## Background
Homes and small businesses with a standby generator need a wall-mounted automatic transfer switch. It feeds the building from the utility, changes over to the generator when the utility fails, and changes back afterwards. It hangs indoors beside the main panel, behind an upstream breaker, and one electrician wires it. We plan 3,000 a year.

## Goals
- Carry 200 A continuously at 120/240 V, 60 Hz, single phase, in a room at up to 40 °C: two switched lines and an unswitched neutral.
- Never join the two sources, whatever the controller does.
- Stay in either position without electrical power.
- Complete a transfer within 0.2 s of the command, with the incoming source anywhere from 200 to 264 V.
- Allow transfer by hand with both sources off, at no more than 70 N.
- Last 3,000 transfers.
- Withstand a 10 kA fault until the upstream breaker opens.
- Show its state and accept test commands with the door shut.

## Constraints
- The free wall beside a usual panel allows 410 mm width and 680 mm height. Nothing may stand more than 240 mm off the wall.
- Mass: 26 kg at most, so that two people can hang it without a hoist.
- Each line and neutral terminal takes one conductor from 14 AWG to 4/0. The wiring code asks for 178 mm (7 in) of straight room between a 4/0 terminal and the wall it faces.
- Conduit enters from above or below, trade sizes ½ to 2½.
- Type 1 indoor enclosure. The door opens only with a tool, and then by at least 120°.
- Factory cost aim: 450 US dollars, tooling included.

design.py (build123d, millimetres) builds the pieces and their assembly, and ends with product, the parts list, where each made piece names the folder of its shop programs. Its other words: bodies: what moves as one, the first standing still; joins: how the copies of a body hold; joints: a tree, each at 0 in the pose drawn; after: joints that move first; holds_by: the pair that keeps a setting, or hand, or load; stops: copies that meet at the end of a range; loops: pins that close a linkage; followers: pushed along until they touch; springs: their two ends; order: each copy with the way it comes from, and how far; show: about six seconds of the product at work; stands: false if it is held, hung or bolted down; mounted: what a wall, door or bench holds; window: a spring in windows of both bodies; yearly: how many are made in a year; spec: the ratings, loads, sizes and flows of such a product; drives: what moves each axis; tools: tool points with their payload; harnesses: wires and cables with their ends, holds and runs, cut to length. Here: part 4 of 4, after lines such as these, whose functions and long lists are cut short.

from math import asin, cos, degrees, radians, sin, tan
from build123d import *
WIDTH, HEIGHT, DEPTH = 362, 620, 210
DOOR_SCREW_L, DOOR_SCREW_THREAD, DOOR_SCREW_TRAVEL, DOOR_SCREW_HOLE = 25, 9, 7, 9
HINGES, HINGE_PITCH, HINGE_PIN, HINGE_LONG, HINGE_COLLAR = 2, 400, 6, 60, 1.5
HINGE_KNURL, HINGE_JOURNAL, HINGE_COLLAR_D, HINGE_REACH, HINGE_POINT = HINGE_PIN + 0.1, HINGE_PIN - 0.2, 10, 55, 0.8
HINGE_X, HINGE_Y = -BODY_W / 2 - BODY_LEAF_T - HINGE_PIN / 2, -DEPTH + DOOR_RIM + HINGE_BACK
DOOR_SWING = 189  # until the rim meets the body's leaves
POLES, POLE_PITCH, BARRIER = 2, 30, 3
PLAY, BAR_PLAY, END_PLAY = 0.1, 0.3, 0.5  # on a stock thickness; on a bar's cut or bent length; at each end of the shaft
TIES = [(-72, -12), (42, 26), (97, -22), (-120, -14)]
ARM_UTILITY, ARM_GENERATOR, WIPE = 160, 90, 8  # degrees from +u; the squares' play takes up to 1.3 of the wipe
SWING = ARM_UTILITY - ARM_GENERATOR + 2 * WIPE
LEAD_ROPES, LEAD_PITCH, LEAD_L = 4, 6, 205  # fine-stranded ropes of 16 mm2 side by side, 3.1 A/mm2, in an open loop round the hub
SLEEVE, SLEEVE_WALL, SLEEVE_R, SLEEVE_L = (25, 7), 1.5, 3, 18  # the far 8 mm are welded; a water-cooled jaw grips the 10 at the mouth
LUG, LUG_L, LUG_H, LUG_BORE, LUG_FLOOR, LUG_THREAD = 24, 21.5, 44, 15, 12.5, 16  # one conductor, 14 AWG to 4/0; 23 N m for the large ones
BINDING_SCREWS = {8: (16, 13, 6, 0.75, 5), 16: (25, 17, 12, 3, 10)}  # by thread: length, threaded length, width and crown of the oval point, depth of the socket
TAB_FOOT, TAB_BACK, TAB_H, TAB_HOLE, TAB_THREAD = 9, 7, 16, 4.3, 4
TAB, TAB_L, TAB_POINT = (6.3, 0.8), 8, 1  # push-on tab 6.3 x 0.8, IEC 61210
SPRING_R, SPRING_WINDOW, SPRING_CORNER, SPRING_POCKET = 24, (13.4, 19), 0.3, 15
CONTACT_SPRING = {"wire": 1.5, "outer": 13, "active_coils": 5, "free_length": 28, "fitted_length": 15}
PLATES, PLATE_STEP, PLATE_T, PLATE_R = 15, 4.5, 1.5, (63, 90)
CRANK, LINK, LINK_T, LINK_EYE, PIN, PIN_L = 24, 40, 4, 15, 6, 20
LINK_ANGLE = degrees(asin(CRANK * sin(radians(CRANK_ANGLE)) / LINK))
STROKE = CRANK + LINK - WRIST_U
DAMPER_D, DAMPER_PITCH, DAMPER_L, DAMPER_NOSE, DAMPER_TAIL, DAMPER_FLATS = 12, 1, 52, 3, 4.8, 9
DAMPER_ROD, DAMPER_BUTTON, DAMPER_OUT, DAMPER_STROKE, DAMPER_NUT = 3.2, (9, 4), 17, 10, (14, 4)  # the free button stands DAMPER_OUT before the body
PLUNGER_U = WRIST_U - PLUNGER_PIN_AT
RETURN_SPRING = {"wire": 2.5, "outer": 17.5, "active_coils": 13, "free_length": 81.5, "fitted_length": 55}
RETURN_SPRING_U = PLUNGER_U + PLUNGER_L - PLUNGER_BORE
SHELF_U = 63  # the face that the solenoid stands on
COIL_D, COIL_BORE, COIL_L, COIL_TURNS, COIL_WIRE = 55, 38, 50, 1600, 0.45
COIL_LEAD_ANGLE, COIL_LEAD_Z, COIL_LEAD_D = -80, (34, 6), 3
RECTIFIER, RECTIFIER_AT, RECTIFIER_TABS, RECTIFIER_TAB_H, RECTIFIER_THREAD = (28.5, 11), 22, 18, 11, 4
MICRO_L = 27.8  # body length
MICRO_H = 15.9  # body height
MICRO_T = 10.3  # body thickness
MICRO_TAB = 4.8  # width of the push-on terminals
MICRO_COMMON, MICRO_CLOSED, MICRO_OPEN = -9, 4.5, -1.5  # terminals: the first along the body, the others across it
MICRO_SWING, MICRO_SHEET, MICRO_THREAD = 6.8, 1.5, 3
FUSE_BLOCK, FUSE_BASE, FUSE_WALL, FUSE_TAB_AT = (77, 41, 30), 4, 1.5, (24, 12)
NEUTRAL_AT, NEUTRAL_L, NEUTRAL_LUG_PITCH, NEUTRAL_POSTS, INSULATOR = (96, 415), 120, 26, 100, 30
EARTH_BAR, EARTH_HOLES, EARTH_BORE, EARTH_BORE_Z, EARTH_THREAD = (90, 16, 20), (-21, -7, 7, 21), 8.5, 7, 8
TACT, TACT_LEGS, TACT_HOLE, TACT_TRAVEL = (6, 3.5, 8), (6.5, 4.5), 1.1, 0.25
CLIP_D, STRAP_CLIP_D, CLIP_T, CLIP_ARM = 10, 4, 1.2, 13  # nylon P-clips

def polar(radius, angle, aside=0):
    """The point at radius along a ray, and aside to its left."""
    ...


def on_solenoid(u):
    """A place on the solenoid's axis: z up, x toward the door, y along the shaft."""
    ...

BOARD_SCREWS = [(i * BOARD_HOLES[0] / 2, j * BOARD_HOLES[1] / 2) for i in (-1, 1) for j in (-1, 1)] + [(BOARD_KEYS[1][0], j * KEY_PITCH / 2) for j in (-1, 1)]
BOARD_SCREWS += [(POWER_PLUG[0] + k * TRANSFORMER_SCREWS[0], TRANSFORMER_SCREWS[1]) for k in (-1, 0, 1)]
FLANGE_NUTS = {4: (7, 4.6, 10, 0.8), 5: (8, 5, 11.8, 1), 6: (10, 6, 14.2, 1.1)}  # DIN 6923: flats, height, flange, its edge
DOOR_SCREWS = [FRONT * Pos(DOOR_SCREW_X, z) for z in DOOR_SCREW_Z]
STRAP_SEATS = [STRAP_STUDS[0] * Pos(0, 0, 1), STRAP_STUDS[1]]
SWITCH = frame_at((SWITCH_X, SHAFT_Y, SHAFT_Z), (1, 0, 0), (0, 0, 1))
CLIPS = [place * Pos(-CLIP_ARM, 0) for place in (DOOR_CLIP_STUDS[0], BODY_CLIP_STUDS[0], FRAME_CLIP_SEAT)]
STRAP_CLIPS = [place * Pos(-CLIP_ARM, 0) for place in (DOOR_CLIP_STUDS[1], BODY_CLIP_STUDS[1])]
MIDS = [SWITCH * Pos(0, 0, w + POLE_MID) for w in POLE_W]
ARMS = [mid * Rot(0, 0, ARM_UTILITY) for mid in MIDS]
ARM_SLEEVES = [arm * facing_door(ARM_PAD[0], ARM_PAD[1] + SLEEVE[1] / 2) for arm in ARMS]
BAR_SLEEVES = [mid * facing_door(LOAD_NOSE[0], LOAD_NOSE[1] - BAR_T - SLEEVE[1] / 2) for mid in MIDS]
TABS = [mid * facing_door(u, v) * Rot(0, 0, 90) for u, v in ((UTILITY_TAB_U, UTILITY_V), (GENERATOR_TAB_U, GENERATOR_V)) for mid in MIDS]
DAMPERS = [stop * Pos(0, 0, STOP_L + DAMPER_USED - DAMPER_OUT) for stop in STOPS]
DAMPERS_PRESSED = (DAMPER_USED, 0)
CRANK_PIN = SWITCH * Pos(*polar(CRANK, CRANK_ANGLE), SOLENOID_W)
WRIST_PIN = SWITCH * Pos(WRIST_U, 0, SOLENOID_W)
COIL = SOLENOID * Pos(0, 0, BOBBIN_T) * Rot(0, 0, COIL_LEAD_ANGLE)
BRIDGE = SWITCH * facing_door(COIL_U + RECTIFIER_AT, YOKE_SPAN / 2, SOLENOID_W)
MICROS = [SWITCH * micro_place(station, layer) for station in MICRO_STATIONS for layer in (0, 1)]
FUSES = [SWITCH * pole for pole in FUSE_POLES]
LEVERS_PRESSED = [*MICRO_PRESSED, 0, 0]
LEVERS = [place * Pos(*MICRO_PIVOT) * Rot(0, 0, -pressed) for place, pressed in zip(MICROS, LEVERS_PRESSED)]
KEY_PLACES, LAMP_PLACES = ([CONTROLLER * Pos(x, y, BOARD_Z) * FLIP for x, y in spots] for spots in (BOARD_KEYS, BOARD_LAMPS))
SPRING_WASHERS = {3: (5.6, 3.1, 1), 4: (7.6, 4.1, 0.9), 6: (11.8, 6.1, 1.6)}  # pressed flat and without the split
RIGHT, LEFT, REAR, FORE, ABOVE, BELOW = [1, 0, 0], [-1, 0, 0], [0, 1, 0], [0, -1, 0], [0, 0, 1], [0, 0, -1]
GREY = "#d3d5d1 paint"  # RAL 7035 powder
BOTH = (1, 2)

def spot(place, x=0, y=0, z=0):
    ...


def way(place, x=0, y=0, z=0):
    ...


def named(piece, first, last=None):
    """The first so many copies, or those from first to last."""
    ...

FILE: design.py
def made(material, finish, *names, **more):
    return {name: {"folder": name.lower().replace(" ", "_"), "material": material, "finish": finish, **more} for name in names}


def bought(name, material, finish, grams, **more):
    return {"bought": name, "material": material, "finish": finish, "grams": grams, **more}


def thread(male, d, pitch, start, end):
    return {"male": male, "d": d, "pitch": pitch, "from": [0, 0, start], "to": [0, 0, end]}


def serrated_nut(d, pitch, grams):
    return bought(f"serrated flange nut M{d}, class 8, zinc plated" + ", DIN 6923" * (d > 4), "steel, class 8", "zinc steel", grams, threads=[thread(False, d, pitch, 0, FLANGE_NUTS[d][1])])


def spring_washer(d, grams, standard="DIN 127 B"):
    outer, bore, thick = SPRING_WASHERS[d]
    return bought(f"spring lock washer M{d}, {standard}, {bore} x {outer} x {thick}", "zinc steel", "zinc steel", grams)


def binding_screw(d, pitch, grams):
    length, threaded, point, crown, _ = BINDING_SCREWS[d]
    return bought(f"wire-binding socket screw for lugs M{d} x {length}, oval point {point} across with a crown of {crown}, zinc plated", "zinc steel", "zinc steel", grams,
                  threads=[thread(True, d, pitch, 0, -threaded)])


def weld_stud(d, pitch, length, grams):
    return bought(f"weld stud M{d} x {length}, ISO 13918 PT, steel 4.8, copper plated", "mild steel S235", "copper plated steel", grams, threads=[thread(True, d, pitch, 1, length)])


def put(what, source=None, travel=30, **more):
    return {"put": [what] if isinstance(what, str) else what, **({"from": source, "travel": travel} if source else {}), **more}


def group(name, steps, source=None, travel=30, **more):
    return [{"group": name, "steps": steps}, put("@" + name, source, travel, **more)]


def lug_steps(k):
    return [put(f"Lug-{k}", FORE), put(f"Lug washer-{k}", REAR), put(f"Lug screw-{k}", REAR), put(f"Lug set screw-{k}", FORE)]


def source_steps(bar, k, face):
    return [put(bar), put(f"Arc runner-{k}", face), put(f"Fixed tip-{k}", face), put(f"Sensing tab-{k}", FORE), put(f"Spring washer M4-{k}", FORE), put(f"Tab screw-{k}", FORE), *lug_steps(k)]


def pole_steps(k):
    closing, opening = way(ARMS[0], y=1), way(ARMS[0], y=-1)
    arm = [put(f"Contact arm-{k}"), put(f"Moving tip-{k}", closing), put(f"Moving tip-{k + POLES}", opening), put(f"Armature-{k}", RIGHT), put(f"Armature-{k + POLES}", LEFT),
           put(f"Lead sleeve-{k}", closing)]
    brazed = {f"moving contact {k}": arm, f"load terminal {k}": [put(f"Load bar-{k}"), put(f"Lead sleeve-{k + POLES}", REAR)]}
    load = [*({"group": name, "steps": steps} for name, steps in brazed.items()), put(["@" + name for name in brazed]), *lug_steps(k + 2 * POLES)]
    return [put(f"Pole housing-{k}", RIGHT, 90), put([f"Keeper-{k}", f"Keeper-{k + POLES}", *named("Nut plate", 3 * k - 2, 3 * k)], RIGHT, 40),
            *group(f"utility contact {k}", source_steps(f"Utility bar-{k}", k, opening), RIGHT, 40),
            *group(f"generator contact {k}", source_steps(f"Generator bar-{k}", k + POLES, BELOW), RIGHT, 40),
            put(f"Contact carrier-{k}", RIGHT, 90), *group(f"load side {k}", load, RIGHT, 90),
            put(named("Spring washer M4", 6 * k + 9, 6 * k + 14), FORE), put(named("Bar screw", 6 * k - 5, 6 * k), FORE),
            put(f"Contact spring-{k}", RIGHT), put(f"Carrier cheek-{k}", RIGHT, 90)]


def chute_steps(k):
    halves = [put(f"Left chute half-{k}"), put(named("Arc plate", (k - 1) * PLATES + 1, k * PLATES), RIGHT), put(f"Right chute half-{k}", RIGHT),
              put(named("Chute rivet", 2 * k - 1, 2 * k), RIGHT)]
    return group(f"arc chute {k}", halves, FORE, 100)


def cam_switch_steps(k, *path):
    pair = (2 * k - 1, 2 * k)
    stack = [put(f"Switch plate-{k}"), put(f"Switch insulator-{k}", LEFT), *[put([f"Microswitch body-{n}", f"Microswitch lever-{n}"], LEFT) for n in pair],
             put(named("Microswitch washer", *pair), LEFT), put(named("Microswitch screw", *pair), LEFT)]
    return group(f"cam switches {k}", stack, path=path)

LABELS = ["Badge-1", "Name plate-1", "Danger label-1", "Rating label-1", "Legend label-1"]
LAMP_COPIES = named("Green lamp", 2) + named("Red lamp", 3)
MICROSWITCH = "lever microswitch V3, roller lever 25 mm, 16 A 250 V"
KEY_SWITCH = "tactile switch 6 x 6 x 8, through-hole, 1.6 N"
DAMPER = "industrial shock absorber M12 x 1, stroke 10, 9 N m, graded for an effective mass of 8 kg"
BUSH_STRIP = "mild steel strip with sintered bronze and PTFE lining"
DOOR_AXIS = {"at": [HINGE_X, HINGE_Y, HEIGHT / 2], "axis": BELOW}
UNSCREWED = {f"door screw {k}.{part}": rate * DOOR_SCREW_TRAVEL for k in BOTH for part, rate in (("slide", 1), ("turn", 360))}


def push_on(copy, width, place, at, out, row):
    return {"on": copy, "by": f"spade {width}", "at": spot(place, *at), "out": way(place, *out), "row": way(place, *row)}


def bridge_tab(up, right):
    return push_on("Rectifier-1", TAB[0], BRIDGE, (up * RECTIFIER_TABS / 2, -right * RECTIFIER_TABS / 2, RECTIFIER[1] + 3), (0, 0, 1), (1, 0, 0))


def fuse_tab(k, end):
    """The line end of a fuse is 1, its load end -1."""
    return push_on(f"Fuse block-{(k + 1) // 2}", TAB[0], FUSES[k - 1], (end * FUSE_TAB_AT[0], 0, FUSE_TAB_AT[1]), (end, 0, 0), (0, 1, 0))


def coil_lead(height):
    return {"on": "Coil-1", "by": "lead", "at": spot(COIL, COIL_D / 2, 0, height), "out": way(COIL, 1)}


def clip_holds(piece, d, places, *names):
    return {name: {"by": f"{piece}-{k}", "at": spot(place, z=d / 2 + CLIP_T), "along": ABOVE} for k, (name, place) in enumerate(zip(names, places), 1)}


def lead_end(k, place, x, out):
    return {"on": f"Lead sleeve-{k}", "by": "weld", "at": spot(place, x), "out": way(place, out), "row": RIGHT, "pitch": LEAD_PITCH}


# Four PTFE-insulated ropes, bonded side by side. They go in only when every braze on arm and load bar is done and cold. One shot of 0.3 s
# welds each end, 10 mm from the insulation and behind a water-cooled jaw, so the PTFE stays under 150 C. The three go into the pole as one.
FLEXIBLE_LEADS = [
    {"name": f"Flexible lead {k}", "after": f"@load terminal {k}", "ends": {"arm": lead_end(k, arm, 0, -1), "bar": lead_end(k + POLES, bar, SLEEVE_L, 1)},
     "runs": [{"via": ["arm", LEAD_L, spot(mid, 28, -31), spot(mid, 71, 14), "bar"], "cover": "bonded"}],
     "wires": [[f"LOAD L{k}", f"arm.{n}", f"bar.{n}", "16 mm2 PTFE flex brown", 200 / LEAD_ROPES] for n in range(1, LEAD_ROPES + 1)]}
    for k, (mid, arm, bar) in enumerate(zip(MIDS, ARM_SLEEVES, BAR_SLEEVES), 1)]
# The only wires ahead of the fuses: short, single, and nowhere near the hinge
TAPS = [
    {"name": f"Tap {k}", "after": "Fuse cover-4", "runs": [["bar", length, *(spot(SWITCH, *point) for point in points), "fuse"]],
     "ends": {"bar": push_on(f"Sensing tab-{k}", TAB[0], TABS[k - 1], (TAB_BACK - TAB[1] / 2, 0, TAB_H - TAB_L), (0, 0, 1), (0, 1, 0)), "fuse": fuse_tab(k, 1)},
     "wires": [[net, "bar.1", "fuse.1", f"AWG14 600 V {colour}", 0.1]]}
    for k, (net, colour, length, *points) in enumerate([
        ("UTILITY L1", "black", 78, (-104, 86, -2)), ("UTILITY L2", "red", 118, (-107, 86, 24), (-116, 91, -3)),
        ("GENERATOR L1", "brown", 98, (40, 140, 2), (36, 126, -13)), ("GENERATOR L2", "orange", 149, (45, 141, 28), (48, 141, -2), (40, 106, -15))], 1)]
CONTROL_HARNESS = {
    "name": "Control", "after": "@door",
    "ends": {
        **{name: fuse_tab(k, -1) for k, name in enumerate(("u1", "u2", "g1", "g2"), 1)},
        **{f"com{k}": push_on(f"Microswitch body-{k}", MICRO_TAB, place, (MICRO_COMMON, -MICRO_H / 2 - 1, MICRO_T / 2), (0, -1, 0), (0, 0, 1)) for k, place in enumerate(MICROS, 1)},
        **{f"no{k}": push_on(f"Microswitch body-{k}", MICRO_TAB, place, (MICRO_L / 2 + 1, MICRO_OPEN, MICRO_T / 2), (1, 0, 0), (0, 0, 1)) for k, place in enumerate(MICROS, 1)},
        "ac1": bridge_tab(-1, 1), "ac2": bridge_tab(1, -1),
        "power": {"board": "Controller board-1", "ref": "J1"}, "position": {"board": "Controller board-1", "ref": "J2"},
    },
    "holds": {
        **clip_holds("Cable clip", CLIP_D, CLIPS, "door", "wall", "frame"),
        "rear": {"at": spot(SWITCH, -81, 14, -20), "along": FORE},
        "low": {"at": spot(SWITCH, -52, 78, -18), "along": ABOVE},
        "high": {"at": spot(SWITCH, 84, 90, -16), "along": ABOVE},
        "top": {"at": spot(SWITCH, 135, 100, -62), "along": LEFT},
    },
    "runs": [
        ["u1", 58, spot(SWITCH, -92, -14, -18), "rear"], ["u2", 86, spot(SWITCH, -102, -24, -20), "rear"], ["com1", 52, "rear"], ["com2", 50, "rear"],
        ["rear", 77, "low"], ["g1", 85, spot(SWITCH, -84, 98, -15), "low"], ["g2", 50, spot(SWITCH, -73, 87, -15), "low"],
        ["com3", 43, "low"], ["low", 87, "frame"], ["no1", 110, "frame"], ["no2", 110, "frame"], ["com4", 67, "frame"],
        ["frame", 57, "high"], ["no3", 95, "high"], ["no4", 95, "high"],
        ["high", 75, "top"], ["ac1", 80, "top"], ["ac2", 60, "top"],
        {"via": ["top", 70, "wall"], "cover": "braid"}, {"via": ["wall", 190, "door"], "cover": "braid"},
        ["door", 150, "power"], ["door", 102, "position"],
    ],
    "wires": [
        ["UTILITY F1", "u1.1", "power.1", "AWG18 600 V black", 0.1], ["UTILITY F2", "u2.1", "power.3", "AWG18 600 V red", 0.1],
        ["GENERATOR F1", "g1.1", "power.7", "AWG18 600 V brown", 0.1], ["GENERATOR F2", "g2.1", "power.5", "AWG18 600 V orange", 0.1],
        ["TO UTILITY", "power.9", "com4.1", "AWG18 600 V yellow", 0.1], ["TO GENERATOR", "power.13", "com2.1", "AWG18 600 V violet", 0.1],
        ["BRIDGE 1", "no2.1", "no4.1", "AWG18 600 V black", 0.1], ["BRIDGE 1", "no4.1", "ac1.1", "AWG18 600 V black", 0.1],
        ["BRIDGE 2", "power.11", "ac2.1", "AWG18 600 V red", 0.1],
        ["GND", "position.1", "com1.1", "AWG22 600 V blue", 0.02], ["GND", "com1.1", "com3.1", "AWG22 600 V blue", 0.01],
        ["ON UTILITY", "position.2", "no1.1", "AWG22 600 V blue", 0.01], ["ON GENERATOR", "position.3", "no3.1", "AWG22 600 V blue", 0.01],
    ],
}
COIL_LEADS = [
    {"name": f"Coil {net}", "after": "Rectifier screw-1", "ends": {"coil": coil_lead(height), "bridge": bridge_tab(side, side)},
     "runs": [["coil", 110, spot(COIL, 48, 22, height), "bridge"]], "wires": [[f"COIL {net.upper()}", "coil.1", "bridge.1", f"AWG18 600 V {colour}", 0.1]]}
    for net, side, colour, height in zip(("plus", "minus"), (1, -1), ("red", "black"), COIL_LEAD_Z)]
BONDING_STRAP = {
    "name": "Bonding strap", "after": "@door",
    "ends": {"door": {"on": "Bonding stud-1", "by": "ring M5", "at": spot(STRAP_SEATS[0]), "out": ABOVE, "row": REAR},
             "body": {"on": "Strap stud-1", "by": "ring M5", "at": spot(STRAP_SEATS[1]), "out": ABOVE, "row": RIGHT}},
    "holds": clip_holds("Strap clip", STRAP_CLIP_D, STRAP_CLIPS, "door clip", "wall clip"),
    "runs": [["body", 34, "wall clip", 205, "door clip", 34, "door"]], "wires": [["PE", "body.1", "door.1", "4 mm2 flex green-yellow"]],
}

product = {
    "name": "Automatic transfer switch, 200 A, wall-mounted",
    "yearly": 3000,
    "pieces": {
        **made("steel DC01", GREY, "Wrapper", "End plate", "Door", "Nut bracket"),
        **made("mild steel S235", GREY, "Body leaf", "Door leaf", "Nut sleeve"),
        **made("stainless steel 304", "stainless steel", "Door screw"),
        **made("bolt steel 23MnB4", "zinc steel", "Hinge pin"),
        **made("ABS", "chrome", "Badge"),
        **made("PC", "#3c3537 plastic", "Badge inlay"),
        **made("PC", "#171415 plastic", "Name plate"),
        **made("polyester film", "#1f1b1c plastic", "Danger label"),
        **made("polyester film", "#dcdce0 plastic", "Rating label"),
        **made("polyester film", "#b0b5bd plastic", "Legend label"),
        **made("polyester film", "#a9a7b4 plastic", "Key film", flexible=True),
        **made("PC-ABS V0", "#2b2c2f plastic", "Controller tray", "Controller cover"),
        **made("FR4", "green", "Controller board"),
        **made("structural steel S355", "zinc steel", "Frame", "End bracket", "Stop plate"),
        **made("mild steel S235", "zinc steel", "Shelf stay", "Nut plate", "Main boss", "End boss", "Retainer", "Yoke", "Link", "Handle", "Switch plate"),
        **made("steel DC01", "zinc steel", "Arc plate"),
        **made("free-cutting steel 11SMnPb30", "zinc steel", "Plunger", "Screw guide"),
        **made("sintered steel", "blackened steel", "Weight"),
        **made("sintered steel", "#a03a2a epoxy", "Keeper"),
        **made("mild steel S235", "nickel", "Pole piece", "Armature"),
        **made("steel C45", "zinc steel", "Shaft", "Stop sleeve"),
        **made("brass C360", "brass", "Core tube"),
        **made("BMC", "#262424 plastic", "Pole housing", "End barrier"),
        **made("BMC", "#e4e0d4 plastic", "Contact carrier", "Carrier cheek", "Left chute half", "Right chute half"),
        **made("copper ETP", "silver", "Utility bar", "Generator bar", "Load bar", "Neutral bar", "Earth bar", "Lead sleeve", "Arc runner"),
        **made("copper CuCr1Zr", "silver", "Contact arm"),
        **made("silver contact AgSnO2", "silver", "Fixed tip", "Moving tip"),
        **made("aluminium 6061-T6", "tin", "Lug"),
        **made("brass C260", "tin", "Sensing tab"),
        **made("spring steel", "steel", "Contact spring", "Return spring"),
        **made("PC V0", "#2b2c2f plastic", "Cable spacer"),
        **made("PC V0", "clear", "Lug shield"),
        **made("PBT-GF30 V0", "black plastic", "Bobbin", "Cam"),
        **made("copper winding", "copper", "Coil"),
        **made("cast epoxy", "#2f5a3c plastic", "Coil jacket"),
        **made("vulcanised fibre", "#8a4636 plastic", "Switch insulator", "Thrust washer"),
        "Rectifier": bought("bridge rectifier 25 A 1000 V, 28.5 square, tabs 6.3", "epoxy", "black plastic", 20),
        "Fuse block": bought("class CC fuse block, two poles, 30 A 600 V, push-on tabs 6.3, sunk fixing holes", "PBT V0 with tinned bronze clips", "black plastic", 50),
        "Fuse": bought("class CC fuse 10.3 x 38.1, 3 A time delay, 600 V, 200 kA", "melamine tube with copper ferrules", "#e8e4d8 plastic", 8),
        "Fuse cover": bought("dead-front cover and puller for a class CC fuse", "PC V0", "grey plastic", 4),
        "Microswitch body": bought(MICROSWITCH, "pbt", "black plastic", 6.1),
        "Microswitch lever": bought(MICROSWITCH, "stainless steel 304", "stainless steel", 0.84),
        "Key switch": bought(KEY_SWITCH, "pa6", "black plastic", 0.25),
        "Key button": bought(KEY_SWITCH, "pom", "grey plastic", 0.07),
        "Green lamp": {"bought": "LED 5", "finish": "#24402c plastic"},
        "Red lamp": {"bought": "LED 5", "finish": "#4d2026 plastic"},
        "Neutral insulator": bought("busbar insulator 30 high M6", "BMC with brass inserts", "red plastic", 33.4,
                                    threads=[thread(False, 6, 1, INSULATOR, 0.65 * INSULATOR), thread(False, 6, 1, 0, 0.35 * INSULATOR)]),
        "Main bush": bought("flanged composite bush 14 x 16 x 12, flange 22", BUSH_STRIP, "tin-plated steel", 5.58),
        "End bush": bought("flanged composite bush 10 x 12 x 7, flange 18", BUSH_STRIP, "tin-plated steel", 2.87),
        "Link pin": bought("hardened dowel pin 6 m6 x 20, steel, ISO 8734", "bearing steel 100Cr6", "steel", 4.44),
        "Striker pin": bought("hardened dowel pin 8 m6 x 50, steel, ISO 8734", "bearing steel 100Cr6", "steel", 19.7),
        "Damper body": bought(DAMPER, "steel", "blackened steel", 31, threads=[thread(True, DAMPER_D, DAMPER_PITCH, -DAMPER_NOSE, DAMPER_TAIL - DAMPER_L)]),
        "Damper rod": bought(DAMPER, "hardened steel", "chrome", 3.5),
        "Damper nut": bought("thin lock nut M12 x 1, 14 across flats, 4 high", "zinc steel", "zinc steel", 2.1, threads=[thread(False, DAMPER_D, DAMPER_PITCH, 0, DAMPER_NUT[1])]),
        "Cable clip": bought("nylon P-clip 10 mm, 10 wide, M4, black", "pa6", "black plastic", 0.85, flexible=True),
        "Strap clip": bought("nylon P-clip 4 mm, 10 wide, M4, black", "pa6", "black plastic", 0.6, flexible=True),
        "Pin washer": bought("large or penny washer M4, 16 x 1.2, zinc steel", "zinc steel", "zinc steel", 1.76),
        "Shaft washer": bought("large washer M6, ISO 7093, 6.4 x 18 x 1.6", "zinc steel", "zinc steel", 2.8),
        "Lug washer": bought("conical spring washer M8, DIN 6796, 8.4 x 18 x 2, zinc flake coated", "spring steel", "zinc steel", 3.2),
        "Spring washer M3": spring_washer(3, 0.13, "DIN 7980"), "Spring washer M4": spring_washer(4, 0.2), "Spring washer M6": spring_washer(6, 0.86),
        "Nut M4": serrated_nut(4, 0.7, 1.46), "Tie nut": serrated_nut(5, 0.8, 2.1), "Bonding nut": serrated_nut(5, 0.8, 2.1), "Nut M6": serrated_nut(6, 1, 3.8),
        "Weld stud": weld_stud(4, 0.7, 10, 0.88), "Bonding stud": weld_stud(5, 0.8, 12, 1.7), "Earth weld stud": weld_stud(6, 1, 30, 5.8),
        "Earth set screw": binding_screw(EARTH_THREAD, 1.25, 5.2), "Lug set screw": binding_screw(LUG_THREAD, 2, 29),
        "Yoke washer": bought("wave spring washer 12 x 18 x 0.2, for 12 mm shaft, 25 N", "spring steel", "bright steel", 0.22, flexible=True),
        "Earth stud": {"bought": "STUD M6x30", "finish": GREY},  # zinc plated; only its head is coated, with the cabinet
        "Bar screw": {"bought": "ISO4762 M4x16", "finish": "zinc steel"},
        **{name: {"bought": size} for name, size in {
            "Clinch nut": "CLINCH M6", "Frame stud": "STUD M6x16", "Insulator stud": "STUD M6x10", "Clip stud": "STUD M4x12", "Strap stud": "STUD M5x12",
            "Door screw clip": "DIN6799 5", "Shaft clip": "DIN6799 8", "Yoke clip": "DIN6799 9",
            "Board screw": "TAPPING 2.9x8", "Cover screw": "TAPPING 2.9x9.5", "Chute screw": "TAPPING 3.5x13",
            "Tie screw": "ISO4762 M5x75", "Screw M6": "ISO4017 M6x14", "Lug screw": "ISO4017 M8x18", "Shelf nut": "CLINCH M4", "Washer M4": "ISO7089 M4",
            "Chute rivet": "RIVET 3x20", "Tab screw": "ISO7045 M4x6", "Plate screw": "ISO7045 M4x8", "Screw M4": "ISO7045 M4x10", "Rectifier screw": "ISO7045 M4x16",
            "Handle stud": "STUD M6x16", "Wing nut": "DIN315 M6", "Pin screw": "ISO7045 M4x8", "Block screw": "ISO7045 M3x8",
            "Microswitch screw": "ISO7045 M3x25", "Microswitch washer": "DIN137 M3"}.items()},
    },
    "bodies": {
        "cabinet": ["Wrapper-1"],
        "door": ["Door-1", *named("Door leaf", HINGES), *named("Screw guide", 2), *LABELS, "Badge inlay-1", "Key film-1", *named("Weld stud", 6), *named("Nut M4", 6), "Cable clip-1", "Strap clip-1",
                 "Bonding stud-1", "Bonding nut-1", "Controller tray-1", "Controller board-1", "Controller cover-1",
                 *named("Board screw", len(BOARD_SCREWS)), *named("Cover screw", 2), *named("Key switch", 3), *LAMP_COPIES],
        **{f"door screw {k}": [f"Door screw-{k}", f"Door screw clip-{k}"] for k in BOTH},
        **{f"key {k}": [f"Key button-{k}"] for k in (1, 2, 3)},
        "rotor": ["Shaft-1", "Shaft clip-1", "Weight-1", "Link pin-1", "Cam-1", *named("Screw M4", 2), "Shaft washer-1", "Spring washer M6-3", "Screw M6-3",
                  *named("Striker pin", 2), "Pin washer-1", "Spring washer M4-14", "Pin screw-1",
                  *named("Washer M4", 2), *named("Spring washer M4", 7, 8), *named("Contact carrier", POLES), *named("Carrier cheek", POLES)],
        "link": ["Link-1"],
        **{f"damper {k}": [f"Damper rod-{k}"] for k in BOTH},
        "plunger": ["Plunger-1", "Link pin-2"],
        **{f"arm {k}": [f"Contact arm-{k}", f"Moving tip-{k}", f"Moving tip-{k + POLES}", f"Armature-{k}", f"Armature-{k + POLES}", f"Lead sleeve-{k}"] for k in BOTH},
        **{f"lever {k}": [f"Microswitch lever-{k}"] for k in (1, 2, 3, 4)},
    },
    "joins": [
        *[[copy, "Wrapper-1", "weld"] for copy in named("End plate", 2) + named("Body leaf", HINGES) + named("Nut bracket", 2)],  # spot welds
        *[[copy, "Door-1", "weld"] for copy in named("Door leaf", HINGES)],  # spot welds
        *[[copy, "Door-1", "weld"] for copy in named("Weld stud", 6) + ["Bonding stud-1"]], ["Earth weld stud-1", "Wrapper-1", "weld"],  # capacitor discharge
        # These studs and nuts are self-clinching: the bare sheet flows into their grooves
        *[[copy, "Wrapper-1", "press"] for copy in named("Frame stud", 4) + named("Insulator stud", 2) + named("Clip stud", 2) + ["Earth stud-1", "Strap stud-1", "Handle stud-1"]],
        *[[f"Clinch nut-{k}", f"Nut bracket-{k}", "press"] for k in BOTH],
        *[[copy, "Frame-1", "press"] for copy in named("Shelf nut", 2) + ["Clip stud-3"]],
        *[[copy, "Door-1", "press"] for copy in named("Screw guide", 2)],
        *[[f"Nut sleeve-{k}", f"Nut bracket-{k}", "weld"] for k in BOTH],  # tack welds
        *[[pin, leaf, "press"] for pin, leaf in zip(named("Hinge pin", HINGES), named("Body leaf", HINGES))],
        *[[copy, "Door-1", "glue"] for copy in LABELS], ["Badge inlay-1", "Badge-1", "glue"], ["Key film-1", "Controller tray-1", "glue"],  # adhesive backs
        *[[copy, "Controller board-1", "solder"] for copy in named("Key switch", 3) + LAMP_COPIES],
        ["Stop plate-1", "Frame-1", "weld"],  # fillets on base and side plate
        ["Shelf stay-1", "Frame-1", "weld"],  # spot welds
        ["Main boss-1", "Frame-1", "weld"], ["End boss-1", "End bracket-1", "weld"],  # three short fillets each
        ["Main bush-1", "Main boss-1", "press"], ["End bush-1", "End boss-1", "press"],
        ["Link pin-2", "Plunger-1", "press"], *[[pin, "Weight-1", "press"] for pin in named("Striker pin", 2)],
        # Tube, runners, tips, armatures and sleeves are silver-brazed by induction, not soft-soldered
        ["Pole piece-1", "Core tube-1", "solder"],
        *[[f"Arc runner-{k + more}", f"{bar}-{k}", "solder"] for bar, more in (("Utility bar", 0), ("Generator bar", POLES)) for k in BOTH],
        *[[tip, runner, "solder"] for tip, runner in zip(named("Fixed tip", 2 * POLES), named("Arc runner", 2 * POLES))],
        *[[f"{piece}-{k + more}", f"Contact arm-{k}", "solder"] for piece in ("Moving tip", "Armature") for more in (0, POLES) for k in BOTH],
        *[[f"Lead sleeve-{k + more}", f"{end}-{k}", "solder"] for end, more in (("Contact arm", 0), ("Load bar", POLES)) for k in BOTH],
        *[join for k in (1, 2, 3, 4) for join in ([f"Fuse-{k}", f"Fuse block-{(k + 1) // 2}", "snap"], [f"Fuse cover-{k}", f"Fuse-{k}", "snap"])],  # spring clips
        *[[copy, barrier, "snap"] for copy in named("Lug shield", 3) + named("Cable spacer", 3) for barrier in ("Pole housing-1", "End barrier-1")],
        ["Coil-1", "Bobbin-1", "glue"],  # varnish
        ["Coil jacket-1", "Coil-1", "overmould"],
    ],
    "joints": [
        # Shut, the door is kept on by its rim; open, it can also be lifted off its pins
        {"name": "door", "type": "hinge", "on": "cabinet", "moves": "door", **DOOR_AXIS, "range": [0, DOOR_SWING], "after": UNSCREWED, "holds_by": "hand"},
        # Each runs in its M6 nut in the cabinet, 1 mm a turn, and turns and slides freely in the door only once it is out
        *[{"name": f"door screw {k}", "type": "turn-slide", "on": "door", "moves": f"door screw {k}", "at": spot(place), "axis": FORE, "range": [0, DOOR_SCREW_TRAVEL]}
          for k, place in enumerate(DOOR_SCREWS, 1)],
        *[{"name": f"key {k}", "type": "slide", "on": "door", "moves": f"key {k}", "at": spot(place, z=TACT[2]), "axis": REAR, "range": [0, TACT_TRAVEL]}
          for k, place in enumerate(KEY_PLACES, 1)],
        {"name": "transfer", "type": "hinge", "on": "cabinet", "moves": "rotor", "at": spot(SWITCH), "axis": LEFT, "range": [0, SWING]},
        {"name": "link", "type": "hinge", "on": "rotor", "moves": "link", "at": spot(CRANK_PIN), "axis": RIGHT},
        {"name": "plunger", "type": "slide", "on": "cabinet", "moves": "plunger", "at": spot(WRIST_PIN), "axis": ABOVE, "range": [0, round(STROKE + PLAY, 1)]},
        *[{"name": f"wipe {k}", "type": "hinge", "on": "rotor", "moves": f"arm {k}", "at": spot(mid), "axis": RIGHT, "range": [0, 2 * WIPE]} for k, mid in enumerate(MIDS, 1)],
        *[{"name": f"lever {k}", "type": "hinge", "on": "cabinet", "moves": f"lever {k}", "at": spot(place), "axis": way(place, z=-1), "range": [-pressed, MICRO_SWING - pressed]}
          for k, (place, pressed) in enumerate(zip(LEVERS, LEVERS_PRESSED), 1)],
        *[{"name": f"damper {k}", "type": "slide", "on": "cabinet", "moves": f"damper {k}", "at": spot(place), "axis": BELOW, "range": [-pressed, DAMPER_STROKE - pressed]}
          for k, (place, pressed) in enumerate(zip(DAMPERS, DAMPERS_PRESSED), 1)],
    ],
    "loops": [{"between": ["link", "plunger"], "at": spot(WRIST_PIN), "axis": RIGHT}],
    "stops": [
        {"joint": "door", "at": 0, "between": ["Door-1", "Wrapper-1"]},
        *[{"joint": "door", "at": DOOR_SWING, "between": ["Door-1", leaf]} for leaf in named("Body leaf", HINGES)],
        *[{"joint": "transfer", "at": end, "between": [f"Striker pin-{k}", f"Stop sleeve-{k}"]} for k, end in zip(BOTH, (0, SWING))],
        *[{"joint": f"door screw {k}.slide", "at": 0, "between": [f"Door screw-{k}", "Door-1"]} for k in BOTH],
        *[{"joint": f"door screw {k}.slide", "at": DOOR_SCREW_TRAVEL, "between": [f"Door screw clip-{k}", f"Screw guide-{k}"]} for k in BOTH],
    ],
    "followers": [
        # Between the contacts an arm springs to the middle of its play, and it presses on the utility tip as on the generator tip
        *[{"joint": f"wipe {k}", "between": [f"Moving tip-{k + POLES}", f"Fixed tip-{k + POLES}"], "toward": -1} for k in BOTH],
        *[{"joint": f"lever {k}", "between": [f"Microswitch lever-{k}", "Cam-1"], "toward": -1} for k in (1, 2, 3, 4)],
        *[{"joint": f"damper {k}", "between": [f"Damper rod-{k}", f"Striker pin-{k}"], "toward": -1} for k in BOTH],
    ],
    "springs": [
        {"copy": "Return spring-1", "from": ["plunger", spot(SWITCH * on_solenoid(RETURN_SPRING_U))],
         "to": ["cabinet", spot(SWITCH * on_solenoid(RETURN_SPRING_U + RETURN_SPRING["fitted_length"]))]},
        *[{"copy": f"Contact spring-{k}", "from": [f"arm {k}", spot(arm, SPRING_R, SPRING_WINDOW[1] / 2)],
           "to": ["rotor", spot(arm, SPRING_R, SPRING_WINDOW[1] / 2 - CONTACT_SPRING["fitted_length"])], "window": True} for k, arm in enumerate(ARMS, 1)],
    ],
    # 345 N of pull (peak) less the spring's 240 N (rated), on an arm of 24.2 mm at the start of the stroke; a transfer takes 65 ms.
    # The coil is pulsed, and pulls only as far as dead centre; weight and return spring finish the stroke and the spring holds it
    "drives": [{"joint": "transfer", "by": ["Coil-1", "Plunger-1"], "rated": 2.5, "peak": 8.3, "speed": 1300, "brake": False}],
    # Supplies: utility and generator, each 120/240 V, 200 A, on the lugs; the load leaves through the arms and their flexible leads.
    # Controller: 240 V, 0.1 A from either source's sensing tabs, through its taps, its fuses and the control harness.
    # Solenoid: a pulse of 45 ms that peaks at 10 A, from the source that it goes to: controller relay, cut-off switch 2 or 4, rectifier, coil leads.
    # Position switches 1 and 3: 12 V, 5 mA inputs of the controller, through the control harness. Keys and lamps stand on the board.
    # Engine start: a dry changeover contact on the controller's pluggable terminals. Earth: earth bar, cabinet, bonding strap, door.
    "harnesses": [*FLEXIBLE_LEADS, *TAPS, CONTROL_HARNESS, *COIL_LEADS, BONDING_STRAP],
    "order": [
        put("Wrapper-1"),
        put(named("Frame stud", 4) + named("Insulator stud", 2) + ["Handle stud-1"], REAR), put("Earth stud-1", RIGHT, 40), put("Earth weld stud-1", LEFT),
        put(named("Clip stud", 2) + ["Strap stud-1"], LEFT), put(named("Body leaf", HINGES), LEFT),
        *[step for k in BOTH for step in group(f"door nut {k}", [put(f"Nut bracket-{k}"), put(f"Clinch nut-{k}", REAR)], LEFT, 40)],
        put(named("Nut sleeve", 2), FORE), put("End plate-1", BELOW), put("End plate-2", ABOVE), put(named("Hinge pin", HINGES), ABOVE, HINGE_LONG),
        *group("power switch", [
            put("Frame-1"), put("Shelf stay-1", FORE, 70), put("Main boss-1", LEFT), put("Stop plate-1", path=[[0, -2.8, 0], [-5, 0, 0], [0, -100, 0]]),
            put(named("Shelf nut", 2), BELOW, 10), put("Clip stud-3", RIGHT), put("Main bush-1", LEFT), put("Shaft-1", LEFT, 160),
            put("Thrust washer-1", RIGHT, 90), *pole_steps(1), *pole_steps(2), put("End barrier-1", RIGHT), put("Thrust washer-2", RIGHT),
            *group("end bearing", [put("End bracket-1"), put("End boss-1", RIGHT), put("End bush-1", RIGHT)], RIGHT),
            put(named("Tie screw", len(TIES)), LEFT, 160), put(named("Tie nut", len(TIES)), RIGHT), put("Shaft clip-1", BELOW, 15),
            *cam_switch_steps(1, [-6, 0, 0], [0, 0, -32], [-100, 0, 0]), *cam_switch_steps(2, [-100, 0, 0]),
            put(named("Washer M4", 3, 6), LEFT), put(named("Spring washer M4", 10, 13), LEFT), put(named("Plate screw", 4), LEFT),
            put(named("Fuse block", 2), LEFT), put(named("Spring washer M3", 4), LEFT), put(named("Block screw", 4), LEFT),
            *group("crank", [put("Weight-1"), put(named("Striker pin", 2), LEFT), put("Cam-1", RIGHT), put(named("Washer M4", 2), RIGHT), put(named("Spring washer M4", 7, 8), RIGHT),
                             put(named("Screw M4", 2), RIGHT)], LEFT, 90),
            *group("plunger and link", [put("Plunger-1"), put("Link-1", BELOW), put("Link pin-2", LEFT)],
                   path=[way(SWITCH, SHELF_U - PLUNGER_U + 2), way(SWITCH, *polar(2 * LINK, -LINK_ANGLE))]), put("Link pin-1", LEFT),
            *[put(copy, LEFT) for copy in ("Pin washer-1", "Spring washer M4-14", "Pin screw-1", "Shaft washer-1", "Spring washer M6-3", "Screw M6-3")],
            put(named("Stop sleeve", 2), LEFT), *[put([f"Damper body-{k}", f"Damper rod-{k}"], BELOW, 60) for k in BOTH], put(named("Damper nut", 2), BELOW),
            put("Return spring-1", ABOVE),
            *group("core tube", [put("Core tube-1"), put("Pole piece-1", ABOVE)], ABOVE, 70),
            put("Retainer-1", ABOVE, 80), put(named("Spring washer M4", 5, 6), ABOVE), put(named("Screw M4", 3, 4), ABOVE),
            *group("coil", [put("Bobbin-1"), put("Coil-1", in_place="wound"), put("Coil jacket-1", in_place="poured")], ABOVE, 80),
            put("Yoke-1", ABOVE, 80), put("Yoke washer-1", ABOVE), put("Yoke clip-1", REAR, 15),
            put("Rectifier-1", FORE), put("Spring washer M4-9", FORE), put("Rectifier screw-1", FORE), put("Cable clip-3", LEFT), put("Nut M4-9", LEFT),
            put(named("Fuse", 4), LEFT), put(named("Fuse cover", 4), LEFT),
            *chute_steps(1), *chute_steps(2), put(named("Chute screw", 4), FORE), put(named("Lug shield", 3), FORE, 90),
            put("Cable spacer-1", BELOW), put(named("Cable spacer", 2, 3), ABOVE)], FORE, 230),
        put(named("Nut M6", 4), FORE, 15), put("Handle-1", FORE), put("Wing nut-1", FORE),
        put(named("Neutral insulator", 2), FORE),
        *group("neutral", [put("Neutral bar-1"), *lug_steps(7), *lug_steps(8), *lug_steps(9)], FORE, 200),
        put(named("Spring washer M6", 2), FORE), put(named("Screw M6", 2), FORE),
        put("Earth bar-1", LEFT, 40), put(named("Nut M6", 5, 6), LEFT), put(named("Earth set screw", 4), LEFT),
        put(["Cable clip-2", "Strap clip-2"], RIGHT, 15), put(named("Nut M4", 7, 8) + ["Bonding nut-2"], RIGHT, 15),
        *group("door", [
            put("Door-1"), put(named("Door leaf", HINGES), REAR), put(named("Weld stud", 6) + ["Bonding stud-1"], REAR),
            put(named("Screw guide", 2), REAR), put(LABELS, FORE), put("Badge inlay-1", FORE),
            *group("controller", [
                put("Controller tray-1"), put("Key film-1", FORE),
                *group("board", [put("Controller board-1"), *[put([f"Key switch-{k}", f"Key button-{k}"], FORE) for k in (1, 2, 3)], put(LAMP_COPIES, FORE)], REAR),
                put(named("Board screw", len(BOARD_SCREWS)), REAR), put("Controller cover-1", REAR, 50), put(named("Cover screw", 2), REAR)], REAR),
            put(["Cable clip-1", "Strap clip-1"], REAR), put(named("Nut M4", 6) + ["Bonding nut-1"], REAR)], ABOVE, HINGE_REACH + 5, turn={**DOOR_AXIS, "angle": 90}),
        put(named("Door screw", 2), FORE), put(named("Door screw clip", 2), LEFT, 15),
    ],
    "show": [
        {"move": {**UNSCREWED, "key 1": TACT_TRAVEL}, "seconds": 1},
        {"move": {"door": 125, "key 1": 0, "key 2": TACT_TRAVEL}, "seconds": 1.4},
        {"move": {"transfer": SWING, "key 2": 0}, "seconds": 1.2},
        {"light": True, "seconds": 0.5},
        {"move": {"transfer": 0}, "seconds": 1.2},
        {"move": {"door": 0}, "seconds": 1},
        {"move": {joint: 0 for joint in UNSCREWED}, "seconds": 0.5},
    ],
    "stands": False,
    "mounted": ["Wrapper-1"],
    "spec": {
        "size": [WIDTH, DEPTH, HEIGHT],  # without hinges, badge and screw heads
        "grams": 23000,
        "volts": 240, "amps": 200, "hz": 60, "cooling": "AN", "ip": 20,
        "ka": 10, "bil_kv": 6, "watts_lost": 35,  # what it is designed for; none of the three is type-tested
        "swap": {"pull": FORE, "grip": "Frame-1", "release": "four M6 nuts", "live": False, "tools": True},  # cables and control harness come off first
        "mates": [["Load bar-1", "lug M8"], ["Utility bar-1", "lug M8"], ["Generator bar-1", "lug M8"], ["Neutral bar-1", "lug M8"], ["Earth stud-1", "stud M6"], ["Frame stud-1", "stud M6"]],
    },
}
